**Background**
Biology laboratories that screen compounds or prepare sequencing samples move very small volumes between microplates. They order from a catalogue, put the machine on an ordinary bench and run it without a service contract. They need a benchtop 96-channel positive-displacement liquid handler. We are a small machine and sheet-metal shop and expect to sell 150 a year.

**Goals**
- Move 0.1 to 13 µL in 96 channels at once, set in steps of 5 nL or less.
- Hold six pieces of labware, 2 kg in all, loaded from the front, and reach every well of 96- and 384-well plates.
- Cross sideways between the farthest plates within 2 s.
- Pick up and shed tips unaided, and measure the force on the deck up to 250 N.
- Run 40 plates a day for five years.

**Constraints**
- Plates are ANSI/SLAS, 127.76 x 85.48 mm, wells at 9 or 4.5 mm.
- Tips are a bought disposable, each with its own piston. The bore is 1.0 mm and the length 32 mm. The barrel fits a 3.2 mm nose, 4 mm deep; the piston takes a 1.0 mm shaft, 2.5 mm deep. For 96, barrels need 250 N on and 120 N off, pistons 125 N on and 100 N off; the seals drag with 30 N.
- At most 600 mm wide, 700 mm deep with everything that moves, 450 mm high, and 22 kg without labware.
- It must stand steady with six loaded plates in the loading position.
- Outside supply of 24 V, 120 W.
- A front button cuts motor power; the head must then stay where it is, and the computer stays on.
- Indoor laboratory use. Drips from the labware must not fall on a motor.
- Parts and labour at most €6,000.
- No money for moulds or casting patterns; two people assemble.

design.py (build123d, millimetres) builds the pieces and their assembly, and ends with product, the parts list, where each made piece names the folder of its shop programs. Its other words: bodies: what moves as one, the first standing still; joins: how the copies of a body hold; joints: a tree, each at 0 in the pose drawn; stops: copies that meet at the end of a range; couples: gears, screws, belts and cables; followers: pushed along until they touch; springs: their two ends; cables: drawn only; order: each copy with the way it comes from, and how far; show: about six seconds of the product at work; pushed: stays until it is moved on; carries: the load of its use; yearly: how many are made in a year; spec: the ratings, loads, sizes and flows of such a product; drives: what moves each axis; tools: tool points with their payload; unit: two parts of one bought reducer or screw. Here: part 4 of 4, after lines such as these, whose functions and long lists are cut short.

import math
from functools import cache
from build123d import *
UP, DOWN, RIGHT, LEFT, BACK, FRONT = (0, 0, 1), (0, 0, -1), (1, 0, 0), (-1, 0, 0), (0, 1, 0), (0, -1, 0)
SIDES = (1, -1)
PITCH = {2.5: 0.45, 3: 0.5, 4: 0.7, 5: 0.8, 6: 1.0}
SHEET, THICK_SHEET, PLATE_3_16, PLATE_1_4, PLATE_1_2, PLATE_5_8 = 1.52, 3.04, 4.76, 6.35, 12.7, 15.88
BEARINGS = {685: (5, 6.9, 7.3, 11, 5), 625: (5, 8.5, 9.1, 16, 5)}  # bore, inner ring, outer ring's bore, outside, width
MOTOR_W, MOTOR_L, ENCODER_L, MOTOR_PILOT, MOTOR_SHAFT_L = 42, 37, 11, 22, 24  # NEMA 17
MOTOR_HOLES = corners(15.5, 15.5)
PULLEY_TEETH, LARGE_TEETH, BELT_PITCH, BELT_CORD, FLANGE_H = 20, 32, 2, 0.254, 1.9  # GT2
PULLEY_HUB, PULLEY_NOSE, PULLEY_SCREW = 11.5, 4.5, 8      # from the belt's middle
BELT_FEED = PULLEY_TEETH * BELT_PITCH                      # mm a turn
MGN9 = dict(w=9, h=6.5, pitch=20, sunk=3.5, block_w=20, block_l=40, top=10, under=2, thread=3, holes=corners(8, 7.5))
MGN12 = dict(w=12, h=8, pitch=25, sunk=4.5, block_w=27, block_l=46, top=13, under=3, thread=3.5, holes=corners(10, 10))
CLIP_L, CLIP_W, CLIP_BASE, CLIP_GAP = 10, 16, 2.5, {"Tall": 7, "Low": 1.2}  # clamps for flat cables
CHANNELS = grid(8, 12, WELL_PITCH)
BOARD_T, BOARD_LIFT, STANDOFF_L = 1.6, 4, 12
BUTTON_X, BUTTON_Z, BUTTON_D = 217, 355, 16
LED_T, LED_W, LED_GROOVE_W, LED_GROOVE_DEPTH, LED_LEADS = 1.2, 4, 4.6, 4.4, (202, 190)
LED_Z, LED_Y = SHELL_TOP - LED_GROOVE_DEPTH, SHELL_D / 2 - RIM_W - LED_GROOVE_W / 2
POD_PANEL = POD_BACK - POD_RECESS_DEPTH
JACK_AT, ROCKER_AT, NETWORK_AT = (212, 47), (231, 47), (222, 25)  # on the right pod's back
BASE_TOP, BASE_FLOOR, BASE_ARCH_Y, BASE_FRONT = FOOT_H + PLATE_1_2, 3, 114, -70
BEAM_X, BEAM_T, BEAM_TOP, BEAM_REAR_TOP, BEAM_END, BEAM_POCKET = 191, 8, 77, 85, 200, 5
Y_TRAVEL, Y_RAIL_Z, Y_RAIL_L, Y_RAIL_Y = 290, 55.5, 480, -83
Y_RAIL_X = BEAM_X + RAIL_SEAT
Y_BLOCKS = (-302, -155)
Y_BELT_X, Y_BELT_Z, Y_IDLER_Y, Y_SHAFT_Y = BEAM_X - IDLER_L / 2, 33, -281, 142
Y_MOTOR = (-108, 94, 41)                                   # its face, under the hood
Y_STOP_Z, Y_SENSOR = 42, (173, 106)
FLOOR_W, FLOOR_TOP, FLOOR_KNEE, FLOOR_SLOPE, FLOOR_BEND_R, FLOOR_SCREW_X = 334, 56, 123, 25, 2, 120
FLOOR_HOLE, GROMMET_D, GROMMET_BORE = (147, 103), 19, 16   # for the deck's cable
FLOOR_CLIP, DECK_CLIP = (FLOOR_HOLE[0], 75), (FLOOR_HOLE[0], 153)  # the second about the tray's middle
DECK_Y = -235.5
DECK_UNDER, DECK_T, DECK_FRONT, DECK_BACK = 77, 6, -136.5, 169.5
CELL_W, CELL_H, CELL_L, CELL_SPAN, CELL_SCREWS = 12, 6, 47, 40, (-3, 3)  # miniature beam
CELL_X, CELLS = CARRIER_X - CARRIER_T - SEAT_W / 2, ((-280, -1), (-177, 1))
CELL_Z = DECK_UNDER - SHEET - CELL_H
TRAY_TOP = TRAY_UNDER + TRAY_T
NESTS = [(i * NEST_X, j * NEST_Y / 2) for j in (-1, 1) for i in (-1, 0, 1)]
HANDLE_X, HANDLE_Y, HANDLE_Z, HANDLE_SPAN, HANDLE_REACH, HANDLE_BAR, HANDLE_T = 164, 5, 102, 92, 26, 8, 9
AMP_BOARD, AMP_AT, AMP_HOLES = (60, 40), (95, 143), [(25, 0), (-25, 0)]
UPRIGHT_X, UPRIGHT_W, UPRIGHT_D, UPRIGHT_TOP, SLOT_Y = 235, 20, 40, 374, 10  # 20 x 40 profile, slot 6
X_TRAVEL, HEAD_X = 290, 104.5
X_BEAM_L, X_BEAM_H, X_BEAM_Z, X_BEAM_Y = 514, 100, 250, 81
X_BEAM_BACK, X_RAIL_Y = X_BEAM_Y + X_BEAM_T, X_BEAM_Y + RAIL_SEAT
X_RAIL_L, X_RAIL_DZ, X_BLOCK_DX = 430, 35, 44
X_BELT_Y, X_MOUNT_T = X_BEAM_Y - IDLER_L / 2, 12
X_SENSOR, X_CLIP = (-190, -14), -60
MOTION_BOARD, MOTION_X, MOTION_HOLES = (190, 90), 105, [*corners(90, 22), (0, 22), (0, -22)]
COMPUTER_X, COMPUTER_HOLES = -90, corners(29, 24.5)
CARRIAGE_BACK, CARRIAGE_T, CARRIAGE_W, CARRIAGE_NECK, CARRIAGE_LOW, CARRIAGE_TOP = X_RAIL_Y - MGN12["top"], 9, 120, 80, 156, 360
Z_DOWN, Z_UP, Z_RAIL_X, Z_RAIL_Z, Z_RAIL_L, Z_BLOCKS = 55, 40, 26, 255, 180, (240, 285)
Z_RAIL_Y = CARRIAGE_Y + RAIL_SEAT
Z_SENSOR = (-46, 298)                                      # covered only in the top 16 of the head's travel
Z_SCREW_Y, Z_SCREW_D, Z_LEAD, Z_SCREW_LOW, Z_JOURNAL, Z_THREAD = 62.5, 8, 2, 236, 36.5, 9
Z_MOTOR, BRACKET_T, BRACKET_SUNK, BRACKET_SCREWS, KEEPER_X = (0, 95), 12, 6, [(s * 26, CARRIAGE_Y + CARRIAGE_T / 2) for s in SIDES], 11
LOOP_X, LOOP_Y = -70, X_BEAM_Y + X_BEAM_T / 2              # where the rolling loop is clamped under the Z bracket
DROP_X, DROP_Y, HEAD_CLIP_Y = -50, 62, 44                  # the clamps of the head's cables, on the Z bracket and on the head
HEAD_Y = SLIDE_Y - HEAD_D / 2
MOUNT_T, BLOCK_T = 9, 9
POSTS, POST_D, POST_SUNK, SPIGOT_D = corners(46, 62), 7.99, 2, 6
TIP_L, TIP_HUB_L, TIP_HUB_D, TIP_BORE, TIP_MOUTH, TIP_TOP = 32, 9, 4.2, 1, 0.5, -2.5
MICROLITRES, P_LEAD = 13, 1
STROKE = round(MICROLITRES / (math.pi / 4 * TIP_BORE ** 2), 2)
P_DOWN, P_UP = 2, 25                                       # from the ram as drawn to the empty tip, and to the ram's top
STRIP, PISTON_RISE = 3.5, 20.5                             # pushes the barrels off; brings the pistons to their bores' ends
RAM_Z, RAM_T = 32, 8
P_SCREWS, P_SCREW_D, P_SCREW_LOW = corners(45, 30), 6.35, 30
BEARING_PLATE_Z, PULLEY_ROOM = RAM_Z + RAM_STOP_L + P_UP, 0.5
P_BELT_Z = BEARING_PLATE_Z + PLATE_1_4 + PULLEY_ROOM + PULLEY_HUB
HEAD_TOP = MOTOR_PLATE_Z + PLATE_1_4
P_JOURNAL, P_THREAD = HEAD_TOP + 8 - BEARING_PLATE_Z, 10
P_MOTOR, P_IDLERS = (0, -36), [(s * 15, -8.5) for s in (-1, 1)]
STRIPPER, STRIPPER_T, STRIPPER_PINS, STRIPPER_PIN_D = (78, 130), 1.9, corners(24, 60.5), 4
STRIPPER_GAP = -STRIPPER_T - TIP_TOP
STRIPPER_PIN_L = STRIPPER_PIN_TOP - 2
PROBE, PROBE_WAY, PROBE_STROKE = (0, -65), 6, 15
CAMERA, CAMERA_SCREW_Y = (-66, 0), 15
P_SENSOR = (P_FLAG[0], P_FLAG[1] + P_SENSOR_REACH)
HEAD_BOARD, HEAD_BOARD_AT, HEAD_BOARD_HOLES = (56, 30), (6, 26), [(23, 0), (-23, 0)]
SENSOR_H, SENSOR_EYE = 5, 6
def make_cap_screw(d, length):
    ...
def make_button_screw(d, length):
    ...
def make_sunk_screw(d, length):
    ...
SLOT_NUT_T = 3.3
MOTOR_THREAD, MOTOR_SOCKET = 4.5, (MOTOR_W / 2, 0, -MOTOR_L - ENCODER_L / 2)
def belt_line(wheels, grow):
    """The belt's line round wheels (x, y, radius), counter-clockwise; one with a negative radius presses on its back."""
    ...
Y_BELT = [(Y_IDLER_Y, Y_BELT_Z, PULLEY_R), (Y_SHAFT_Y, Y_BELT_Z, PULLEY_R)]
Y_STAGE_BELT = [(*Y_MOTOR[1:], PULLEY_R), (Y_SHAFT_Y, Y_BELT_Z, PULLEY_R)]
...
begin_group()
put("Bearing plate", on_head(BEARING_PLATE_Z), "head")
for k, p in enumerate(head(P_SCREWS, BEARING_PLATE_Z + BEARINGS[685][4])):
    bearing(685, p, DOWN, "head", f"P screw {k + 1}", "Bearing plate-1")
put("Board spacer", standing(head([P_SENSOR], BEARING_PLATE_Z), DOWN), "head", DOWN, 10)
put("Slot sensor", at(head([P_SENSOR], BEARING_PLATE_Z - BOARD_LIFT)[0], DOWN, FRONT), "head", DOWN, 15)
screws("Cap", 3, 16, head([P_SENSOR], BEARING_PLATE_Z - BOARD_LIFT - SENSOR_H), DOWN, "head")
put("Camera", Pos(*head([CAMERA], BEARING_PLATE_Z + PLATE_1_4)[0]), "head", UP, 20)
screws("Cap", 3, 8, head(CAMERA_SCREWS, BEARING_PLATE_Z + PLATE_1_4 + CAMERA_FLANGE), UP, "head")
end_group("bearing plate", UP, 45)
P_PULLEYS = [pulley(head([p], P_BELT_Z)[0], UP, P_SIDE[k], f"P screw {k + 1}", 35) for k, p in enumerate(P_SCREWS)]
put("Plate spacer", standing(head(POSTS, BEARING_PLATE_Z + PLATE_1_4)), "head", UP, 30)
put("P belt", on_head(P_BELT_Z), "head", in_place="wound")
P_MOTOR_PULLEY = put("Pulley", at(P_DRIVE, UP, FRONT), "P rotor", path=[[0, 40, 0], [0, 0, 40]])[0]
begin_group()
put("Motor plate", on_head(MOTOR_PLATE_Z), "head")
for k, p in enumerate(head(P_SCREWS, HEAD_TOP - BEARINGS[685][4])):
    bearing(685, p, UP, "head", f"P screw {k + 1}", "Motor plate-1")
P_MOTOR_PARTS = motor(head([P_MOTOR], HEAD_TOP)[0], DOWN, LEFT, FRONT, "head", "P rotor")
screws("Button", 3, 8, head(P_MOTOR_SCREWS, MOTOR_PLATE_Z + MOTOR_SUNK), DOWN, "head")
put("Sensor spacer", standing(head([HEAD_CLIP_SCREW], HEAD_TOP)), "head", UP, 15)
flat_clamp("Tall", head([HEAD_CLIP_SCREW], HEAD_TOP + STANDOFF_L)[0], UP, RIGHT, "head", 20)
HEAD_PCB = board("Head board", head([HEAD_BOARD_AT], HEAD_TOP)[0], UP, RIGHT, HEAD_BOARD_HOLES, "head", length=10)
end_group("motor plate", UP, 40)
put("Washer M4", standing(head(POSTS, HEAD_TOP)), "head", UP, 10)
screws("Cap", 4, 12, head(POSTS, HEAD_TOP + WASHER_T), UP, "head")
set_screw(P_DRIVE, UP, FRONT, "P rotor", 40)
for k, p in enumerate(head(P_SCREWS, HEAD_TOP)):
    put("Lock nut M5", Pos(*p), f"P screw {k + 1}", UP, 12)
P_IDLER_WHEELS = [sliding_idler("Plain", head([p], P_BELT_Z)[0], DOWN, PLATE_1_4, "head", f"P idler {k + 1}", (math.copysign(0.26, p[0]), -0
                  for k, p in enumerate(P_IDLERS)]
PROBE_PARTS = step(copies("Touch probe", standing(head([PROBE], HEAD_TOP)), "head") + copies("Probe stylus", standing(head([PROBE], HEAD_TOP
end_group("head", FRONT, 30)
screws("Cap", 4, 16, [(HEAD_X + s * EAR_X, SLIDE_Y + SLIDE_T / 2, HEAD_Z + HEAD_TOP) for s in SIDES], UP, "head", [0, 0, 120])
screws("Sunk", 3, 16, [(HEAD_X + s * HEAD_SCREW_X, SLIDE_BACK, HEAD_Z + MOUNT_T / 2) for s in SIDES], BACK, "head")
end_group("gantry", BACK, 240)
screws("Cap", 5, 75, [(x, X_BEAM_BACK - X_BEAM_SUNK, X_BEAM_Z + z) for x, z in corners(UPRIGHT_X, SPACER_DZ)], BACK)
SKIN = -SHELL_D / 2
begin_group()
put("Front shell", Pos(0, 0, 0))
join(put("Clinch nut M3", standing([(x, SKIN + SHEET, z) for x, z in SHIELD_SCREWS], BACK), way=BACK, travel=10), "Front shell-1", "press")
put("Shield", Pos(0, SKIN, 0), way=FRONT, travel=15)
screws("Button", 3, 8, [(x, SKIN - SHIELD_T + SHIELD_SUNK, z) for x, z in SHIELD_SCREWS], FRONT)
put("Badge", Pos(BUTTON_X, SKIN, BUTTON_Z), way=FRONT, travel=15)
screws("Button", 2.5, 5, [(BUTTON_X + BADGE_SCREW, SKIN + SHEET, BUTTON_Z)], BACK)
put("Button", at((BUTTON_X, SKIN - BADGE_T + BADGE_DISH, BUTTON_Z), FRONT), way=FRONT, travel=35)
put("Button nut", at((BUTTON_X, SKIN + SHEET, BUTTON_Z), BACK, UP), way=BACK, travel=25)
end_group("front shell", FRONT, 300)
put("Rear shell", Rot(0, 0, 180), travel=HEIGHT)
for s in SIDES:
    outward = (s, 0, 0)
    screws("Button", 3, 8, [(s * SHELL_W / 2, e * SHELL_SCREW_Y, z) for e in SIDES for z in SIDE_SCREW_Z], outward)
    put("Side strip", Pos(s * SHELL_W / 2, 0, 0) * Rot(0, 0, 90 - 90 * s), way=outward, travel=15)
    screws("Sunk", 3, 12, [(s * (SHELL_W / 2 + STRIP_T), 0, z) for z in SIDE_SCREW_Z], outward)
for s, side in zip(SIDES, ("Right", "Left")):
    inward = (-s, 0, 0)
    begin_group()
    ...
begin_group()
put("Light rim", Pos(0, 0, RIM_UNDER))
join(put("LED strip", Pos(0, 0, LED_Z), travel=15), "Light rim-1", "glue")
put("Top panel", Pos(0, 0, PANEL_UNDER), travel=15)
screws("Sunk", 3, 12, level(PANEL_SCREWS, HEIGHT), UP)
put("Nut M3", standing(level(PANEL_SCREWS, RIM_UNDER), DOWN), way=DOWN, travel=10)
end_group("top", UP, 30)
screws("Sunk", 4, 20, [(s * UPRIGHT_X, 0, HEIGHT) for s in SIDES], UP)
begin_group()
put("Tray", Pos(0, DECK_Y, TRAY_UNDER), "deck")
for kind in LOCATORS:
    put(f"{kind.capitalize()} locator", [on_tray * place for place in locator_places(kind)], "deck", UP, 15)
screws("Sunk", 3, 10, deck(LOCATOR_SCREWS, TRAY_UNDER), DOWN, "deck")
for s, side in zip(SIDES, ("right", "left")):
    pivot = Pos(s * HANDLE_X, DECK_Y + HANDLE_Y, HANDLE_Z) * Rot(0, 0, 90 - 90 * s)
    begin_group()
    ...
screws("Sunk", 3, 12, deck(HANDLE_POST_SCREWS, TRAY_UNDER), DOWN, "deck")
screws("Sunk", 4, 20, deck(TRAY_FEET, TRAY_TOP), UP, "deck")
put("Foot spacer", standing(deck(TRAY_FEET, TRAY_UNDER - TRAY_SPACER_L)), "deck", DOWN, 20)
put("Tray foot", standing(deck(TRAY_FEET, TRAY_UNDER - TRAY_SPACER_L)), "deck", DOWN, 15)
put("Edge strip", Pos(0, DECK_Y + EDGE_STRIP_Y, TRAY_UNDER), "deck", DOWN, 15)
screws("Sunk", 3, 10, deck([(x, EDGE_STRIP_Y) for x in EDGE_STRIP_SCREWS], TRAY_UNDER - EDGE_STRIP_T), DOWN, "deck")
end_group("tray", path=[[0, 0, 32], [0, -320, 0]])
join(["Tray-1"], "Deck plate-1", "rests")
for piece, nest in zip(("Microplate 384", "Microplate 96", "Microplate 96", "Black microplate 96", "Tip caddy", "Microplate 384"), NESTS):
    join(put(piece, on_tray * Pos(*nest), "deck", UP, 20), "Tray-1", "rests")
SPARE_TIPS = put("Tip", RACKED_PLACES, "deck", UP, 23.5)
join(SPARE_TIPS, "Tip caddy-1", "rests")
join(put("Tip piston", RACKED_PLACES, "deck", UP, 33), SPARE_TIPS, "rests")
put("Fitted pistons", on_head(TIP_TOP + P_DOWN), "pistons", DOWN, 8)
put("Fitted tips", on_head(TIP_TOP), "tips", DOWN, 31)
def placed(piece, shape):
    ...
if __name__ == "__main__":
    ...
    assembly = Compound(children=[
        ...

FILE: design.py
        *placed("Button screw M2.5x5", make_button_screw(2.5, 5)),  # Button screw M2.5x5
        *placed("Button screw M2.5x6", make_button_screw(2.5, 6)),  # Button screw M2.5x6
        *placed("Button screw M3x5", make_button_screw(3, 5)),  # Button screw M3x5
        *placed("Button screw M3x6", make_button_screw(3, 6)),  # Button screw M3x6
        *placed("Button screw M3x8", make_button_screw(3, 8)),  # Button screw M3x8
        *placed("Button screw M3x20", make_button_screw(3, 20)),  # Button screw M3x20
        *placed("Button screw M4x8", make_button_screw(4, 8)),  # Button screw M4x8
        *placed("Cap screw M2.5x12", make_cap_screw(2.5, 12)),  # Cap screw M2.5x12
        *placed("Cap screw M3x4", make_cap_screw(3, 4)),  # Cap screw M3x4
        *placed("Cap screw M3x6", make_cap_screw(3, 6)),  # Cap screw M3x6
        *placed("Cap screw M3x8", make_cap_screw(3, 8)),  # Cap screw M3x8
        *placed("Cap screw M3x10", make_cap_screw(3, 10)),  # Cap screw M3x10
        *placed("Cap screw M3x12", make_cap_screw(3, 12)),  # Cap screw M3x12
        *placed("Cap screw M3x16", make_cap_screw(3, 16)),  # Cap screw M3x16
        *placed("Cap screw M3x25", make_cap_screw(3, 25)),  # Cap screw M3x25
        *placed("Cap screw M4x12", make_cap_screw(4, 12)),  # Cap screw M4x12
        *placed("Cap screw M4x16", make_cap_screw(4, 16)),  # Cap screw M4x16
        *placed("Cap screw M4x25", make_cap_screw(4, 25)),  # Cap screw M4x25
        *placed("Cap screw M5x10", make_cap_screw(5, 10)),  # Cap screw M5x10
        *placed("Cap screw M5x20", make_cap_screw(5, 20)),  # Cap screw M5x20
        *placed("Cap screw M5x75", make_cap_screw(5, 75)),  # Cap screw M5x75
        *placed("Sunk screw M3x8", make_sunk_screw(3, 8)),  # Sunk screw M3x8
        *placed("Sunk screw M3x10", make_sunk_screw(3, 10)),  # Sunk screw M3x10
        *placed("Sunk screw M3x12", make_sunk_screw(3, 12)),  # Sunk screw M3x12
        *placed("Sunk screw M3x16", make_sunk_screw(3, 16)),  # Sunk screw M3x16
        *placed("Sunk screw M3x20", make_sunk_screw(3, 20)),  # Sunk screw M3x20
        *placed("Sunk screw M4x20", make_sunk_screw(4, 20)),  # Sunk screw M4x20
    ])

AL, SHEET_AL, STAINLESS, ACETAL = "aluminium 6061-T6", "aluminium 5052-H32", "stainless steel 303", "acetal (POM)"
WHITE, PALE, GREY, SATIN, BLACK = "#f4f6f8 paint", "#d4d6d9 paint", "#a9abae paint", "aluminium", "black anodised"
STANDARDS = {"Cap": "ISO4762", "Button": "ISO7380", "Sunk": "ISO10642"}


def made(material, finish):
    return {"material": material, "finish": finish}


def bought(name, material, finish, grams, threads=(), **more):
    return {"bought": name, "material": material, "finish": finish, "grams": grams, **({"threads": list(threads)} if threads else {}), **more}


def thread(male, d, start, end, pitch=None):
    return {"male": male, "d": d, "pitch": pitch or PITCH[d], "from": list(start), "to": list(end)}


def tapped_from_top(points, z, depth):
    return [thread(False, 3, (x, y, z), (x, y, z - depth)) for x, y in points]


def belt(wheels):
    """The X and Y belts are open lengths with an end in each clamp. All belts are drawn closed and without teeth"""
    teeth = round(belt_line(wheels, BELT_CORD).length / BELT_PITCH)
    return bought(f"timing belt GT2, 6 wide, {teeth} teeth", "rubber", "black rubber", round(teeth * 0.018, 1))


SMALL_GUIDE, LARGE_GUIDE = "linear guide MGN9H", "linear guide MGN12H"
STEPPER = "stepper motor NEMA 17, 0.36 N m, 1.5 A, with 4000 count encoder"
Z_SET, P_SET = "lead screw Tr8x2 with anti-backlash nut", "lead screw 6.35x1 with anti-backlash nut"
TOOTHED, PLAIN = "idler GT2 20 teeth with ball bearings", "plain idler 12 mm with ball bearings"
PROBE_UNIT = "retracting touch probe M6, 5 V 1.5 W solenoid actuator, stroke 15, with 2 mm ball stylus"

MADE = {
    "Front shell": made(SHEET_AL, WHITE),
    "Rear shell": made(SHEET_AL, WHITE),
    "Side strip": made(AL, GREY),
    "Top panel": made(SHEET_AL, PALE),
    "Light rim": made("acrylic", "#3fe0d0 plastic"),
    "Shield": made("PC", "clear #3a3b3d"),
    "Badge": made(AL, WHITE),
    "Right pod": made("PA12", WHITE),
    "Left pod": made("PA12", WHITE),
    "Floor cover": made(SHEET_AL, PALE),
    "Motor hood": made("PA12", PALE),
    "Liner": made(SHEET_AL, WHITE),
    "Base plate": made(AL, SATIN),
    "Right beam": made(AL, SATIN),
    "Left beam": made(AL, SATIN),
    "Cross member": made(AL, SATIN),
    "Cross shaft": made(STAINLESS, "stainless steel"),
    "Y motor mount": made(AL, SATIN),
    "Right carrier": made(AL, SATIN),
    "Left carrier": made(AL, SATIN),
    "Belt clamp": made(AL, BLACK),
    "Cell seat": made(AL, SATIN),
    "Cell pad": made(AL, SATIN),
    "Deck plate": made(AL, SATIN),
    "Tray": made(AL, SATIN),
    "Corner locator": made(AL, WHITE),
    "Edge locator": made(AL, WHITE),
    "Middle locator": made(AL, WHITE),
    "Edge strip": made(ACETAL, "black plastic"),
    "Handle": made(AL, SATIN),
    "Handle post A": made(AL, SATIN),
    "Handle post B": made(AL, SATIN),
    "Tray stop": made(AL, SATIN),
    "Datum post": made(AL, SATIN),
    "Locating pin": made(STAINLESS, "stainless steel"),
    "Foot spacer": made(AL, SATIN),
    "Tip caddy": made(ACETAL, "black plastic"),
    "Upright": made("aluminium 6063-T6", SATIN),
    "Brace": made(AL, SATIN),
    "Upright cap": made(AL, SATIN),
    "Gantry spacer": made(AL, SATIN),
    "X beam": made(AL, SATIN),
    "X motor mount": made(AL, SATIN),
    "X stop": made(AL, SATIN),
    "Carriage": made(AL, SATIN),
    "Belt anchor": made(AL, BLACK),
    "Z bracket": made(AL, SATIN),
    "Bearing keeper": made(AL, SATIN),
    "Bearing spacer": made(STAINLESS, "stainless steel"),
    "Z slide": made(AL, SATIN),
    "Nut block": made(AL, SATIN),
    "Mount plate": made(AL, SATIN),
    "Guide block": made(ACETAL, "black plastic"),
    "Frame plate": made(AL, SATIN),
    "Sleeve": made(STAINLESS, "stainless steel"),
    "Piston shaft": made("stainless steel 304", "stainless steel"),
    "Head post": made(STAINLESS, "stainless steel"),
    "Plate spacer": made(AL, SATIN),
    "Ram plate": made(AL, BLACK),
    "Shaft pad": made("silicone", "grey rubber"),
    "Shaft retainer": made(AL, SATIN),
    "Bearing plate": made(AL, SATIN),
    "Motor plate": made(AL, SATIN),
    "Stripper plate": made("stainless steel 304", "stainless steel"),
    "Stripper pin": made(STAINLESS, "stainless steel"),
    "Stripper spring": made("stainless steel 304", "stainless steel"),
    "Motion board": made("FR4", "green plastic"),
    "Head board": made("FR4", "green plastic"),
    "Force board": made("FR4", "green plastic"),
}
BOUGHT = {
    **{name: {"bought": f"{STANDARDS[name.split()[0]]} {name.split()[2]}", "finish": "stainless steel"} for name in PLACES if name.split()[0] in STANDARDS and " screw " in name},
    **{f"Dowel {size}": {"bought": f"ISO2338 {size}"} for size in ("3x8", "3x12", "4x24", "4x40")},
    **{f"Bearing {size} {ring} ring": {"bought": f"BEARING {size}"} for size in BEARINGS for ring in ("inner", "outer")},
    "Set screw M3x5": {"bought": "ISO4026 M3x5"},
    "Nut M3": {"bought": "ISO4032 M3"},
    "Lock nut M4": {"bought": "ISO10511 M4"},
    "Lock nut M5": {"bought": "ISO7040 M5"},
    "Washer M4": {"bought": "ISO7089 M4"},
    "Shim": bought("shim ring 5x7x0.5", "stainless steel", "stainless steel", 0.1),
    "Clinch nut M3": {"bought": "CLINCH M3"},
    "Insert M3": {"bought": "INSERT M3x4"},
    "Supply socket": {"bought": "JACK 5.5x2.1"},
    "Rocker switch": {"bought": "SWITCH rocker"},
    "Socket nut": bought("panel nut M8x1", "brass", "nickel", 1, [thread(False, 8, (0, 0, 0), (0, 0, 2), 1)]),
    "Button nut": bought("panel nut M16x1", "brass", "nickel", 3, [thread(False, BUTTON_D, (0, 0, 0), (0, 0, 3), 1)]),
    "Slot nut": bought("slot nut M5 for slot 6, with spring ball", "steel", "zinc steel", 2, [thread(False, 5, (0, 0, 0), (0, 0, -SLOT_NUT_T))]),
    "Foot": bought("rubber foot 20x6 with M4 stud", "rubber", "grey rubber", 5, [thread(True, 4, (0, 0, 0), (0, 0, -8))]),
    "Stop pin": bought("steel stop pin with urethane sleeve 6x6 and M3 stud", "steel", "grey rubber", 1, [thread(True, 3, (0, 0, 0), (0, 0, -5))]),
    "Buffer": bought("rubber buffer 8x8 with M3 stud", "rubber", "black rubber", 1, [thread(True, 3, (0, 0, 0), (0, 0, -6))]),
    "Tray foot": bought("rubber buffer 10x11 with M4 insert", "rubber", "black rubber", 2, [thread(False, 4, (0, 0, 0), (0, 0, -7.5))]),
    "Board spacer": bought("spacer 6x3.2x4", "PA6", "white plastic", 0.1),
    "Sensor spacer": bought("spacer 6x3.2x12", "aluminium", "aluminium", 0.7),
    **{f"{kind} cable clamp": bought(f"clamp for flat cables 13 wide and {gap} high, for an M3 screw", "PA6", "black plastic", 0.6) for kind, gap in CLIP_GAP.items()},
    "Grommet": bought("cable grommet 16x19", "rubber EPDM", "black rubber", 0.5),
    "Guide bush": bought("polymer plain bearing 8x10x8", "acetal (POM)", "#d9c77a plastic", 0.4),
    "Y rail": bought(SMALL_GUIDE, "stainless steel", "stainless steel", 182),
    "Z rail": bought(SMALL_GUIDE, "stainless steel", "stainless steel", 68),
    "X rail": bought(LARGE_GUIDE, "stainless steel", "stainless steel", 280),
    "Small block": bought(SMALL_GUIDE, "stainless steel", "stainless steel", 26, tapped_from_top(MGN9["holes"], MGN9["top"], MGN9["thread"])),
    "Large block": bought(LARGE_GUIDE, "stainless steel", "stainless steel", 54, tapped_from_top(MGN12["holes"], MGN12["top"], MGN12["thread"])),
    "Small wiper": bought(SMALL_GUIDE, "rubber NBR", "#8c1022 plastic", 0.1),
    "Large wiper": bought(LARGE_GUIDE, "rubber NBR", "#8c1022 plastic", 0.2),
    "Motor": bought(STEPPER, "steel", "blackened steel", 270, tapped_from_top(MOTOR_HOLES, 0, MOTOR_THREAD)),
    "Motor shaft": bought(STEPPER, "steel", "steel", 8),
    **{name: bought(f"timing pulley GT2 {teeth} teeth, bore 5", "aluminium", "aluminium", grams, [thread(False, 3, (7.5, 0, -PULLEY_SCREW), (2, 0, -PULLEY_SCREW))])
       for name, teeth, grams in (("Pulley", PULLEY_TEETH, 6), ("Large pulley", LARGE_TEETH, 10))},
    "Toothed idler": bought(TOOTHED, "aluminium", "aluminium", 3),
    "Toothed idler core": bought(TOOTHED, "steel", "steel", 2),
    "Plain idler": bought(PLAIN, "aluminium", "aluminium", 3),
    "Plain idler core": bought(PLAIN, "steel", "steel", 2),
    "Y belt": belt(Y_BELT), "Y stage belt": belt(Y_STAGE_BELT), "X belt": belt(X_BELT), "Z belt": belt(Z_BELT), "P belt": belt(P_BELT),
    "Z lead screw": bought(Z_SET, "stainless steel", "stainless steel", 44, [thread(True, 5, (0, 0, Z_JOURNAL), (0, 0, Z_JOURNAL - Z_THREAD))]),
    "Z nut": bought(Z_SET, "bronze", "brass", 7),
    "P lead screw": bought(P_SET, "stainless steel", "stainless steel", 18, [thread(True, 5, (0, 0, P_JOURNAL), (0, 0, P_JOURNAL - P_THREAD))]),
    "P nut": bought(P_SET, "acetal (POM)", "black plastic", 2),
    "Load cell": bought("load cell 30 kg, miniature beam 47x12x6, 1 kilohm", "stainless steel", "stainless steel", 22, tapped_from_top([(x, CELL_SPAN) for x in CELL_SCREWS], CELL_H, CELL_H)),
    "Home sensor": bought("reflective optical sensor 5 V", "PC", "black plastic", 1),
    "Slot sensor": bought("slotted optical sensor 5 V, gap 5, repeats to 0.01", "PC", "black plastic", 1.5),
    "Camera": bought("USB camera module 5 V 1 W with M12 lens", "ABS", "black plastic", 15),
    "Touch probe": bought(PROBE_UNIT, "aluminium", "black anodised", 16, [thread(True, 6, (0, 0, 0), (0, 0, -6))]),
    "Probe stylus": bought(PROBE_UNIT, "stainless steel", "stainless steel", 6),
    "Button": bought("push button 16 mm, latching, 24 V 3 A, with ring light", "stainless steel", "#9fd6a8 paint", 14, [thread(True, BUTTON_D, (0, 0, 0), (0, 0, -14), 1)]),
    "Network socket": bought("RJ45 panel coupler", "ABS", "black plastic", 8),
    "Computer": bought("single-board computer 5 V 7 W", "FR4", "green plastic", 50),
    "LED strip": bought("addressable LED strip 5 V 3 W, 4 wide, self-adhesive", "silicone", "white plastic", 14),
    "Microplate 96": bought("microplate 96 wells, ANSI/SLAS", "PS", "#e3e6e9 plastic", 45, prop=True),
    "Black microplate 96": bought("microplate 96 wells, black, ANSI/SLAS", "PS", "black plastic", 45, prop=True),
    "Microplate 384": bought("microplate 384 wells, ANSI/SLAS", "PS", "#e3e6e9 plastic", 55, prop=True),
    "Tip": bought("disposable positive-displacement tip 13 microlitres", "PP", "#e9ebee plastic", 0.1, flexible=True),
    "Tip piston": bought("disposable piston for a 13 microlitre tip", "PPSU", "#55585c plastic", 0.03, flexible=True),
    "Fitted tips": bought("96 disposable positive-displacement tips 13 microlitres", "PP", "#e9ebee plastic", 9, flexible=True),
    "Fitted pistons": bought("96 disposable pistons for 13 microlitre tips", "PPSU", "#55585c plastic", 3, flexible=True),
}


def slide(name, on, moves, point, axis, low, high, **more):
    return {"name": name, "type": "slide", "on": on, "moves": moves, "at": list(point), "axis": list(axis), "range": [low, high], **more}


def hinge(name, on, point, axis, **more):
    return {"name": name, "type": "hinge", "on": on, "moves": name, "at": list(point), "axis": list(axis), **more}


def belted(follows, drive, wheel, driver, name, **more):
    return {"follows": follows, "drive": drive, "between": [wheel, driver], "belt": name, **more}


def stop(joint, value, *between):
    return {"joint": joint, "at": value, "between": list(between)}


def drive(joint, parts, rated, peak, speed):
    return {"joint": joint, "by": parts, "rated": rated, "peak": peak, "speed": speed, "brake": False}


def over(nest, shift=0.0):
    """The X and Y that put the head over a nest."""
    return {"X": NESTS[nest][0] + shift - HEAD_X, "Y": HEAD_Y - DECK_Y - NESTS[nest][1] - shift}


X_LEFT, X_RIGHT, DIP = -X_TRAVEL / 2 - HEAD_X, X_TRAVEL / 2 - HEAD_X, -27

# Sockets on the boards: the middle of the mouth on the board's edge, the way it looks, and its poles.
SOCKETS = {
    "Motion board": {"supply": (-76, -1, 2), "X motor": (-53, -1, 8), "Y motor": (-27, -1, 8), "Y home": (-7, -1, 3), "force": (10, -1, 4), "X home": (27, -1, 3), "computer": (60, -1, 4),
                     "button": (-76, 1, 4), "light": (-58, 1, 3), "Z motor": (13, 1, 8), "Z home": (35, 1, 3), "P motor": (58, 1, 8), "head": (79, 1, 5)},
    "Head board": {"head": (7, 1, 5), "P home": (-8, 1, 3), "probe": (8, -1, 4)},
    "Force board": {"cell 1": (6, 1, 4), "cell 2": (18, 1, 4), "cell 3": (-6, 1, 4), "cell 4": (-18, 1, 4), "force": (0, -1, 4)},
}
BOARDS = {"Motion board": (MOTION, MOTION_BOARD), "Head board": (HEAD_PCB, HEAD_BOARD), "Force board": (FORCE_BOARD, AMP_BOARD)}
SOCKET_H, POWER_PLUG = 2.5, 6  # the leads of the supply and the motors run this far into their plugs


def plug(board_name, name, out=0.0):
    (place, size), (u, edge, _) = BOARDS[board_name], SOCKETS[board_name][name]
    out -= POWER_PLUG * name.endswith(("supply", "motor"))
    return tuple((place * Pos(u, edge * (size[1] / 2 + out), BOARD_T + SOCKET_H)).position)


def lead(body, d, *points):
    """A run of cable on one body through its corners, each bent at 3.3 diameters."""
    points = [Vector(p) for p in points]
    ways = [(b - a).normalized() for a, b in zip(points, points[1:])]
    through = [(points[0], ways[0])]
    for corner, before, after in zip(points[1:], ways, ways[1:]):
        reach = 3.3 * d * math.tan(math.radians(before.get_angle(after)) / 2)
        through += [(corner - before * reach, before), (corner + after * reach, after)]
    through.append((points[-1], ways[-1]))
    return [[body, [round(v, 2) for v in p], [round(v, 3) for v in way]] for p, way in through]


def cable(d, colour, *legs):
    """Legs are (body, corner, corner, ...); between two of them the cable hangs free in a loop."""
    return {"d": d, "finish": f"{colour} rubber", "through": [point for body, *points in legs for point in lead(body, d, *points)]}


def from_motion(name, z, *rest):
    """Leaves a socket of the motion board, and turns at the height z."""
    x, y, _ = plug("Motion board", name)
    return ("frame", plug("Motion board", name), (x, y, z), *rest)


def h(x, y, z):
    return head([(x, y)], z)[0]


def to_carriage(name, start, *rest):
    """From start, behind the X beam, through the clamp on its top, round the rolling loop, and through the clamp under the Z bracket."""
    (x, y, _), low, high = start[-1], X_BEAM_TOP + STACK[name], CARRIAGE_TOP - STACK[name]
    turn, *rest = rest
    return (("frame", *start, (x, y, low), (x, LOOP_Y, low), (X_CLIP - CLIP_REACH, LOOP_Y, low)),
            ("carriage", (HEAD_X + LOOP_X - CLIP_REACH, LOOP_Y, high), (HEAD_X + turn, LOOP_Y, high), *rest))


def to_head(name, start, *rest):
    """On through the bracket's second clamp, round the loop that Z moves, and through the clamp on the head."""
    high, low = CARRIAGE_TOP - STACK[name], HEAD_TOP + STANDOFF_L + STACK[name]
    return (*to_carriage(name, start, DROP_X, (HEAD_X + DROP_X, DROP_Y - CLIP_REACH, high)),
            ("head", h(DROP_X, HEAD_CLIP_Y - CLIP_REACH, low), h(DROP_X, HEAD_TURN_Y, low), *[h(*p) if len(p) == 3 else h(*p, low) for p in rest]))


def to_base(x, y):
    """Down the right rear bay into the base plate's channel."""
    return (x, y, 120), (x, y, 13)


def from_cell(name, x, y, *start):
    """Along the deck plate's underside into a socket of the force board."""
    return ("deck", *start, (x, start[-1][1], UNDER_DECK), (x, y, UNDER_DECK), (plug("Force board", name)[0], y, UNDER_DECK), plug("Force board", name, 5), plug("Force board", name))


def on_head_board(name, out=0.0):
    return tuple(Vector(plug("Head board", name, out)) - Vector(h(0, 0, 0)))


WIRE_Y, HEAD_WIRE_Z = plug("Motion board", "supply")[1], on_head_board("head")[2]
MOTOR_PLUG, JACK_END, ROCKER_END = MOTOR_L + ENCODER_L / 2, POD_PANEL - 13, POD_PANEL - 17
UNDER_DECK, CELL_WIRE_Z, Y_WIRE_Z = DECK_UNDER - 2.4, CELL_Z + CELL_H / 2, BASE_TOP + STANDOFF_L + SENSOR_H / 2
P_WIRE_Z, ABOVE_BEARINGS, WIRE_X = BEARING_PLATE_Z - BOARD_LIFT - SENSOR_H / 2, BEARING_PLATE_Z + PLATE_1_4 + 4, FLOOR_HOLE[0]
CLIP_REACH, LOW_WIRE, HEAD_TURN_Y, PROBE_TOP = CLIP_L / 2 + 2, CLIP_BASE + CLIP_GAP["Low"] / 2, 58, HEAD_TOP + PROBE_L
MOTOR_RIBBON, SIGNAL_RIBBON, USB_RIBBON, DECK_RIBBON = 1.4, 1, 1.8, 0.8  # thicknesses
STACK = {name: CLIP_BASE + z for name, z in (("P motor", 0.8), ("head", 2.1), ("camera", 3.6), ("Z home", 5), ("Z motor", 6.2))}  # as they lie in the tall clamps
USB_PORT = (COMPUTER_X + 54, 109, X_BEAM_Z + 19)

# Supply: an outside 24 V 5 A unit -> supply socket -> rocker switch -> motion board, fuse 5 A with a diode behind it against a reversed supply.
# 24 V motor rail, 3 A: through the board's relay. The front button (the stop; the computer stays on) makes the drivers brake at once,
#   and a timer on the board, which doesn't depend on the controller, opens the relay's coil 0.2 s later.
#   Four stepper drivers on the motion board, each with its own 3 A socket and an unbroken ribbon of 8 x AWG 24 to its motor and encoder.
#   A DAC sets each driver's current: up to 1.5 A rms in a move, 0.4 A to hold X and Y, none at rest for Z and P, and for Z's approach no more than gives 100 N.
# 5 V rail, 3 A: from the board's converter. Computer and LED strip by their cables; the encoders by the motors' ribbons; X, Y and Z home sensors by their cables;
#   P home sensor and touch probe by the head ribbon and head board; the camera by its own screened USB ribbon from the computer.
# 3.3 V rail, 0.1 A: from the board's regulator. Controller, DAC, button light, the sensors' inputs; the four load cells by the force board and its ribbon. There are no brakes and no fan.
# What flexes is flat high-flex ribbon, clamped at both ends of each loop. The ties along the fixed runs and the plugs' shells are left out
CABLES = [
    cable(1.6, "red", ("frame", (JACK_AT[0], JACK_END, JACK_AT[1]), (JACK_AT[0], ROCKER_END - 9, JACK_AT[1]),
                       (ROCKER_AT[0] - 3.5, ROCKER_END - 9, ROCKER_AT[1]), (ROCKER_AT[0] - 3.5, ROCKER_END, ROCKER_AT[1]))),
    cable(1.6, "red", from_motion("supply", 198, (213, WIRE_Y, 198), (213, WIRE_Y, 43), (213, 150, 43), (ROCKER_AT[0] + 3.5, 171, ROCKER_AT[1]), (ROCKER_AT[0] + 3.5, ROCKER_END, ROCKER_AT[1]))),
    cable(1.6, "black", ("frame", along(plug("Motion board", "supply"), LEFT, 3), (178, WIRE_Y, 196), (211, WIRE_Y, 196), (211, WIRE_Y, 40), (211, 150, 40),
                         (JACK_AT[0] - 2, 171, JACK_AT[1]), (JACK_AT[0] - 2, JACK_END, JACK_AT[1]))),
    cable(4, "blue", ("frame", (COMPUTER_X + 54.5, 109, X_BEAM_Z - 18), (-10, 109, X_BEAM_Z - 18), (-10, 113, 194), (219, 113, 194), (219, 100, 38), (219, 140, 38),
                      (NETWORK_AT[0], 162, NETWORK_AT[1]), (NETWORK_AT[0], POD_PANEL - 30, NETWORK_AT[1]))),
    cable(3, "grey", from_motion("computer", 194, (COMPUTER_X, WIRE_Y, 194), (COMPUTER_X, WIRE_Y + 2, X_BEAM_Z - 27))),
    cable(2.5, "black", from_motion("button", 310, (BUTTON_X, WIRE_Y, 310), (BUTTON_X, -70, 310), (BUTTON_X, -70, BUTTON_Z), (BUTTON_X, SKIN + 19, BUTTON_Z))),
    cable(2, "white", from_motion("light", 303, (LED_LEADS[0], LED_Y, 303), (LED_LEADS[0], LED_Y, LED_Z + 1))),
    cable(1.5, "black", ("frame", along(plug("Motion board", "light"), LEFT, 2.5), (160.5, WIRE_Y, 306), (LED_LEADS[1], LED_Y, 306), (LED_LEADS[1], LED_Y, LED_Z + 1))),
    cable(MOTOR_RIBBON, "black", from_motion("X motor", 193, (203.5, 100, 193), (203.5, X_MOTOR[1] - MOTOR_PLUG, 193),
                                             (203.5, X_MOTOR[1] - MOTOR_PLUG, X_BEAM_Z), (UPRIGHT_X - MOTOR_W / 2, X_MOTOR[1] - MOTOR_PLUG, X_BEAM_Z))),

    cable(2, "grey", from_motion("X home", 190, (-160, 102, 190), (-160, 102, X_BEAM_Z + X_SENSOR[1]), (-160, 78.5, X_BEAM_Z + X_SENSOR[1]), (X_SENSOR[0] + 5, 78.5, X_BEAM_Z + X_SENSOR[1]))),
    cable(MOTOR_RIBBON, "black", from_motion("Y motor", 191, (238, 107, 191), *to_base(238, 76), (140, 76, 13), (115, 66, 20.5), (-60, 40, 20.5),
                                             (Y_MOTOR[0] - MOTOR_PLUG, 36, 20.5), (Y_MOTOR[0] - MOTOR_PLUG, 56, Y_MOTOR[2]), (Y_MOTOR[0] - MOTOR_PLUG, Y_MOTOR[1] - MOTOR_W / 2, Y_MOTOR[2]))),
    cable(2, "grey", from_motion("Y home", 189, (232, 107, 189), *to_base(232, 82), (160, 82, 13), (160, Y_SENSOR[1], Y_WIRE_Z), (Y_SENSOR[0] - 5, Y_SENSOR[1], Y_WIRE_Z))),
    cable(DECK_RIBBON, "grey", from_motion("force", 189, (227, 102, 189), *to_base(227, 65), (WIRE_X, 65, 13), (*FLOOR_HOLE, 13), (*FLOOR_HOLE, FLOOR_TOP + LOW_WIRE),
                                           (WIRE_X, FLOOR_CLIP[1] - CLIP_REACH, FLOOR_TOP + LOW_WIRE)),
          ("deck", (WIRE_X, DECK_Y + DECK_CLIP[1] - CLIP_REACH, DECK_UNDER - LOW_WIRE), (WIRE_X, plug("Force board", "force", 5)[1], DECK_UNDER - LOW_WIRE),
           plug("Force board", "force", 5), plug("Force board", "force"))),
    *[cable(1.5, "white", from_cell(name, s * 151, -131, (s * (CELL_X - CELL_W / 2), CELLS[0][0], CELL_WIRE_Z))) for s, name in zip(SIDES, ("cell 1", "cell 3"))],
    *[cable(1.5, "white", from_cell(name, s * 154, -128, (s * CELL_X, CELLS[1][0] - (CELL_L - CELL_SPAN) / 2, CELL_WIRE_Z), (s * CELL_X, -195, UNDER_DECK)))
      for s, name in zip(SIDES, ("cell 2", "cell 4"))],
    cable(MOTOR_RIBBON, "black", *to_carriage("Z motor", [plug("Motion board", "Z motor")], -58, (HEAD_X - 36, Z_MOTOR[1], Z_MOTOR_AT[2] - MOTOR_PLUG),
                                              (Z_MOTOR_AT[0] - MOTOR_W / 2, Z_MOTOR[1], Z_MOTOR_AT[2] - MOTOR_PLUG))),
    cable(SIGNAL_RIBBON, "grey", *to_carriage("Z home", [plug("Motion board", "Z home")], -56, (HEAD_X + Z_SENSOR[0], 57.5, 318), (HEAD_X + Z_SENSOR[0], 57.5, Z_SENSOR[1] + 5))),
    cable(MOTOR_RIBBON, "black", *to_head("P motor", [plug("Motion board", "P motor")], (-34, HEAD_TURN_Y), (-34, P_MOTOR[1]),
                                          (-34, P_MOTOR[1], HEAD_TOP + MOTOR_PLUG), (-MOTOR_W / 2, P_MOTOR[1], HEAD_TOP + MOTOR_PLUG))),
    cable(SIGNAL_RIBBON, "grey", *to_head("head", [plug("Motion board", "head")], (on_head_board("head")[0], HEAD_TURN_Y), on_head_board("head", 4), on_head_board("head"))),
    cable(USB_RIBBON, "black", *to_head("camera", [USB_PORT, along(USB_PORT, RIGHT, 12)], (CAMERA[0], HEAD_TURN_Y), CAMERA, (*CAMERA, BEARING_PLATE_Z + PLATE_1_4 + CAMERA_H))),
    cable(1.5, "grey", ("head", h(P_SENSOR[0] - 6, P_SENSOR[1], P_WIRE_Z), h(-58, P_SENSOR[1], P_WIRE_Z), h(-58, 48, P_WIRE_Z), h(-58, 48, ABOVE_BEARINGS),
                        h(*on_head_board("P home", 12)[:2], ABOVE_BEARINGS), plug("Head board", "P home", 12), plug("Head board", "P home"))),
    cable(1.5, "white", ("head", h(*PROBE, PROBE_TOP), h(*PROBE, PROBE_TOP + 7), h(27, PROBE[1], PROBE_TOP + 7), h(27, PROBE[1], HEAD_WIRE_Z), h(27, -10, HEAD_WIRE_Z),
                         plug("Head board", "probe", 7), plug("Head board", "probe"))),
]

product = {
    "name": "96-channel benchtop liquid handler",
    "yearly": 150,
    "pieces": {**{name: {"folder": name.lower().replace(" ", "_"), **entry} for name, entry in MADE.items()}, **BOUGHT},
    "bodies": BODIES,
    "joins": JOINS,
    "joints": [
        slide("Y", "frame", "deck", (Y_RAIL_X - 4, Y_BLOCKS[0], Y_RAIL_Z), BACK, 0, Y_TRAVEL),
        slide("X", "frame", "carriage", (HEAD_X, X_RAIL_Y - 4, X_BEAM_Z + X_RAIL_DZ), RIGHT, X_LEFT, X_RIGHT),
        # With tips on, Z goes down 29 to a well's floor. The bare head goes 42.5 to take tips, and 49 for the probe to touch a nest's floor.
        slide("Z", "carriage", "head", (HEAD_X + Z_RAIL_X, Z_RAIL_Y - 4, Z_BLOCKS[0]), UP, -Z_DOWN, Z_UP),
        # From -2 the ram draws 13 microlitres in 16.55. To shed tips, over a front nest, it goes to its lower stop, which pushes the barrels off the sleeves, then to its
        # upper stop, which pulls the shafts out of the pistons, and dips to free any that hang. The tips then drop away; here they stay
        slide("P", "head", "ram", head(POSTS, RAM_Z + RAM_T / 2)[0], UP, -P_DOWN - STRIP, P_UP),
        slide("stripper", "head", "stripper", head(STRIPPER_PINS, MOUNT_T / 2)[0], UP, -STRIPPER_GAP - STRIP, 0),
        slide("tips", "head", "tips", head(CHANNELS, TIP_TOP)[0], UP, -STRIP, 0, comes_out=True, holds_by=["Fitted tips-1", SLEEVES[0]]),
        slide("pistons", "ram", "pistons", head(CHANNELS, TIP_TOP)[0], UP, PISTON_RISE - P_DOWN - P_UP, 0, comes_out=True, holds_by=["Fitted pistons-1", SHAFTS[0]]),
        slide("stylus", "head", "stylus", head([PROBE], HEAD_TOP + PLUNGER_TOP - PLUNGER_L / 2)[0], UP, -PROBE_STROKE, 0),
        hinge("Y rotor", "frame", Y_MOTOR, RIGHT),
        hinge("Y shaft", "frame", (BEAM_X + 2.5, Y_SHAFT_Y, Y_BELT_Z), RIGHT),
        hinge("right Y idler", "frame", (Y_BELT_X, Y_IDLER_Y, Y_BELT_Z), RIGHT),
        hinge("left Y idler", "frame", (-Y_BELT_X, Y_IDLER_Y, Y_BELT_Z), RIGHT),
        hinge("X rotor", "frame", X_MOTOR, BACK),
        hinge("X idler", "frame", (-UPRIGHT_X, X_BELT_Y, X_BEAM_Z), BACK),
        hinge("Z rotor", "carriage", Z_MOTOR_AT, UP),
        hinge("Z screw", "carriage", (*Z_AXIS, CARRIAGE_TOP + 5), UP),
        hinge("P rotor", "head", head([P_MOTOR], HEAD_TOP)[0], UP),
        *[hinge(f"P screw {k + 1}", "head", p, UP) for k, p in enumerate(head(P_SCREWS, BEARING_PLATE_Z + 2.5))],
        *[hinge(f"P idler {k + 1}", "head", p, UP) for k, p in enumerate(head(P_IDLERS, P_BELT_Z))],
        *[hinge(f"{side} handle", "deck", (s * HANDLE_X, DECK_Y + HANDLE_Y, HANDLE_Z), (0, -s, 0), range=[0, 90], holds_by="hand") for s, side in zip(SIDES, ("right", "left"))],
    ],
    "stops": [
        stop("Y", 0, "Right carrier-1", "Stop pin-1"), stop("Y", Y_TRAVEL, "Right carrier-1", "Stop pin-2"),
        stop("X", X_RIGHT, X_BUFFERS[1], "X motor mount-1"), stop("X", X_LEFT, X_BUFFERS[-1], "X stop-1"),
        stop("Z", -Z_DOWN, "Nut block-1", "Carriage-1"), stop("Z", Z_UP, "Z slide-1", "Z bracket-1"),
        stop("P", -P_DOWN - STRIP, "Ram plate-1", "Guide block-1"), stop("P", P_UP, RAM_PINS[0], "Bearing plate-1"),
        stop("stylus", 0, *PROBE_PARTS), stop("stylus", -PROBE_STROKE, *PROBE_PARTS),
        stop("stripper", 0, "Stripper plate-1", "Mount plate-1"), stop("tips", 0, "Fitted tips-1", SLEEVES[0]), stop("pistons", 0, "Fitted pistons-1", SHAFTS[0]),
        *[stop(f"{side} handle", angle, f"Handle-{k}", f"Handle post A-{k}") for k, side in ((1, "right"), (2, "left")) for angle in (0, 90)],
    ],
    "couples": [
        belted("Y shaft", "Y", Y_PULLEYS[1], Y_CLAMPS[1], "Y belt-1", ratio=-360 / BELT_FEED),
        belted("Y rotor", "Y shaft", Y_MOTOR_PULLEY, Y_STAGE_PULLEY, "Y stage belt-1"),
        belted("right Y idler", "Y shaft", Y_IDLERS[1], Y_PULLEYS[1], "Y belt-1"),
        belted("left Y idler", "Y shaft", Y_IDLERS[-1], Y_PULLEYS[-1], "Y belt-2"),
        belted("X rotor", "X", X_PULLEY, X_CLAMPS[1], "X belt-1", ratio=360 / BELT_FEED),
        belted("X idler", "X rotor", X_IDLER, X_PULLEY, "X belt-1"),
        {"follows": "Z screw", "drive": "Z", "ratio": -360 / Z_LEAD, "between": ["Z lead screw-1", "Z nut-1"], "unit": True},
        belted("Z rotor", "Z screw", Z_MOTOR_PULLEY, Z_PULLEY, "Z belt-1"),
        *[{"follows": f"P screw {k}", "drive": "P", "ratio": -360 / P_LEAD, "between": [f"P lead screw-{k}", f"P nut-{k}"], "unit": True} for k in (1, 2, 3, 4)],
        belted("P rotor", "P screw 1", P_MOTOR_PULLEY, P_PULLEYS[0], "P belt-1"),
        *[belted(f"P idler {k + 1}", "P rotor", wheel, P_MOTOR_PULLEY, "P belt-1", crossed=True) for k, wheel in enumerate(P_IDLER_WHEELS)],
    ],
    "followers": [{"joint": "stripper", "between": [PUSH_PINS[0], "Ram plate-1"], "toward": 1},
                  {"joint": "tips", "between": ["Fitted tips-1", "Stripper plate-1"], "pushed": True},
                  {"joint": "pistons", "between": ["Fitted pistons-1", "Guide block-1"], "pushed": True}],
    "springs": [{"copy": name, "from": ["head", list(low)], "to": ["stripper", list(high)]}
                for name, low, high in zip(SPRINGS, head(STRIPPER_PINS, MOUNT_T), head(STRIPPER_PINS, STRIPPER_PIN_L))],
    # Standing, 0.36 N m gives 56 N on a 20-tooth pulley, 540 N on the Z screw (20:32) and 560 N on the P screws; the peaks allow for the running torque and the belts' drag.
    # 96 barrels go on with 250 N and off with 120, then their pistons with 125 and 100; the seals drag with 30 N. The Z and P screws lock themselves.
    "drives": [drive("Y", Y_MOTOR_PARTS, 30, 45, 300), drive("X", X_MOTOR_PARTS, 30, 45, 300), drive("Z", Z_MOTOR_PARTS, 250, 340, 40), drive("P", P_MOTOR_PARTS, 200, 400, 15),
               drive("stylus", PROBE_PARTS, 0.5, 1, 100)],
    "tools": [{"on": "Tray-1", "at": [0, DECK_Y, TRAY_TOP], "payload_kg": 2}, {"on": "Mount plate-1", "at": list(head(MIDDLE, TIP_TOP - TIP_L)[0]), "payload_kg": 0.02}],
    "cables": CABLES,
    "order": STEPS[0],
    "show": [
        {"move": {**over(3), "P": -P_DOWN}, "seconds": 1.1}, {"move": {"Z": DIP}, "seconds": 0.9}, {"move": {"P": STROKE - P_DOWN}, "seconds": 1.4},
        {"move": {"Z": 0}, "seconds": 0.9}, {"move": over(2), "seconds": 1.1}, {"move": {"Z": DIP}, "seconds": 0.9}, {"move": {"P": -P_DOWN}, "seconds": 1.4},
        {"move": {"Z": 0}, "seconds": 0.9}, {"move": {"X": 0, "Y": 0, "P": 0}, "seconds": 1.4},
    ],
    "carries": [{"on": ["Tray-1"], "newtons": 20}],
    "spec": {"size": [532, 602, 403], "grams": 18000, "volts": 24, "watts": 120, "loads": [{"on": "Tip caddy-1", "newtons": 250, "way": list(DOWN)}]},
}
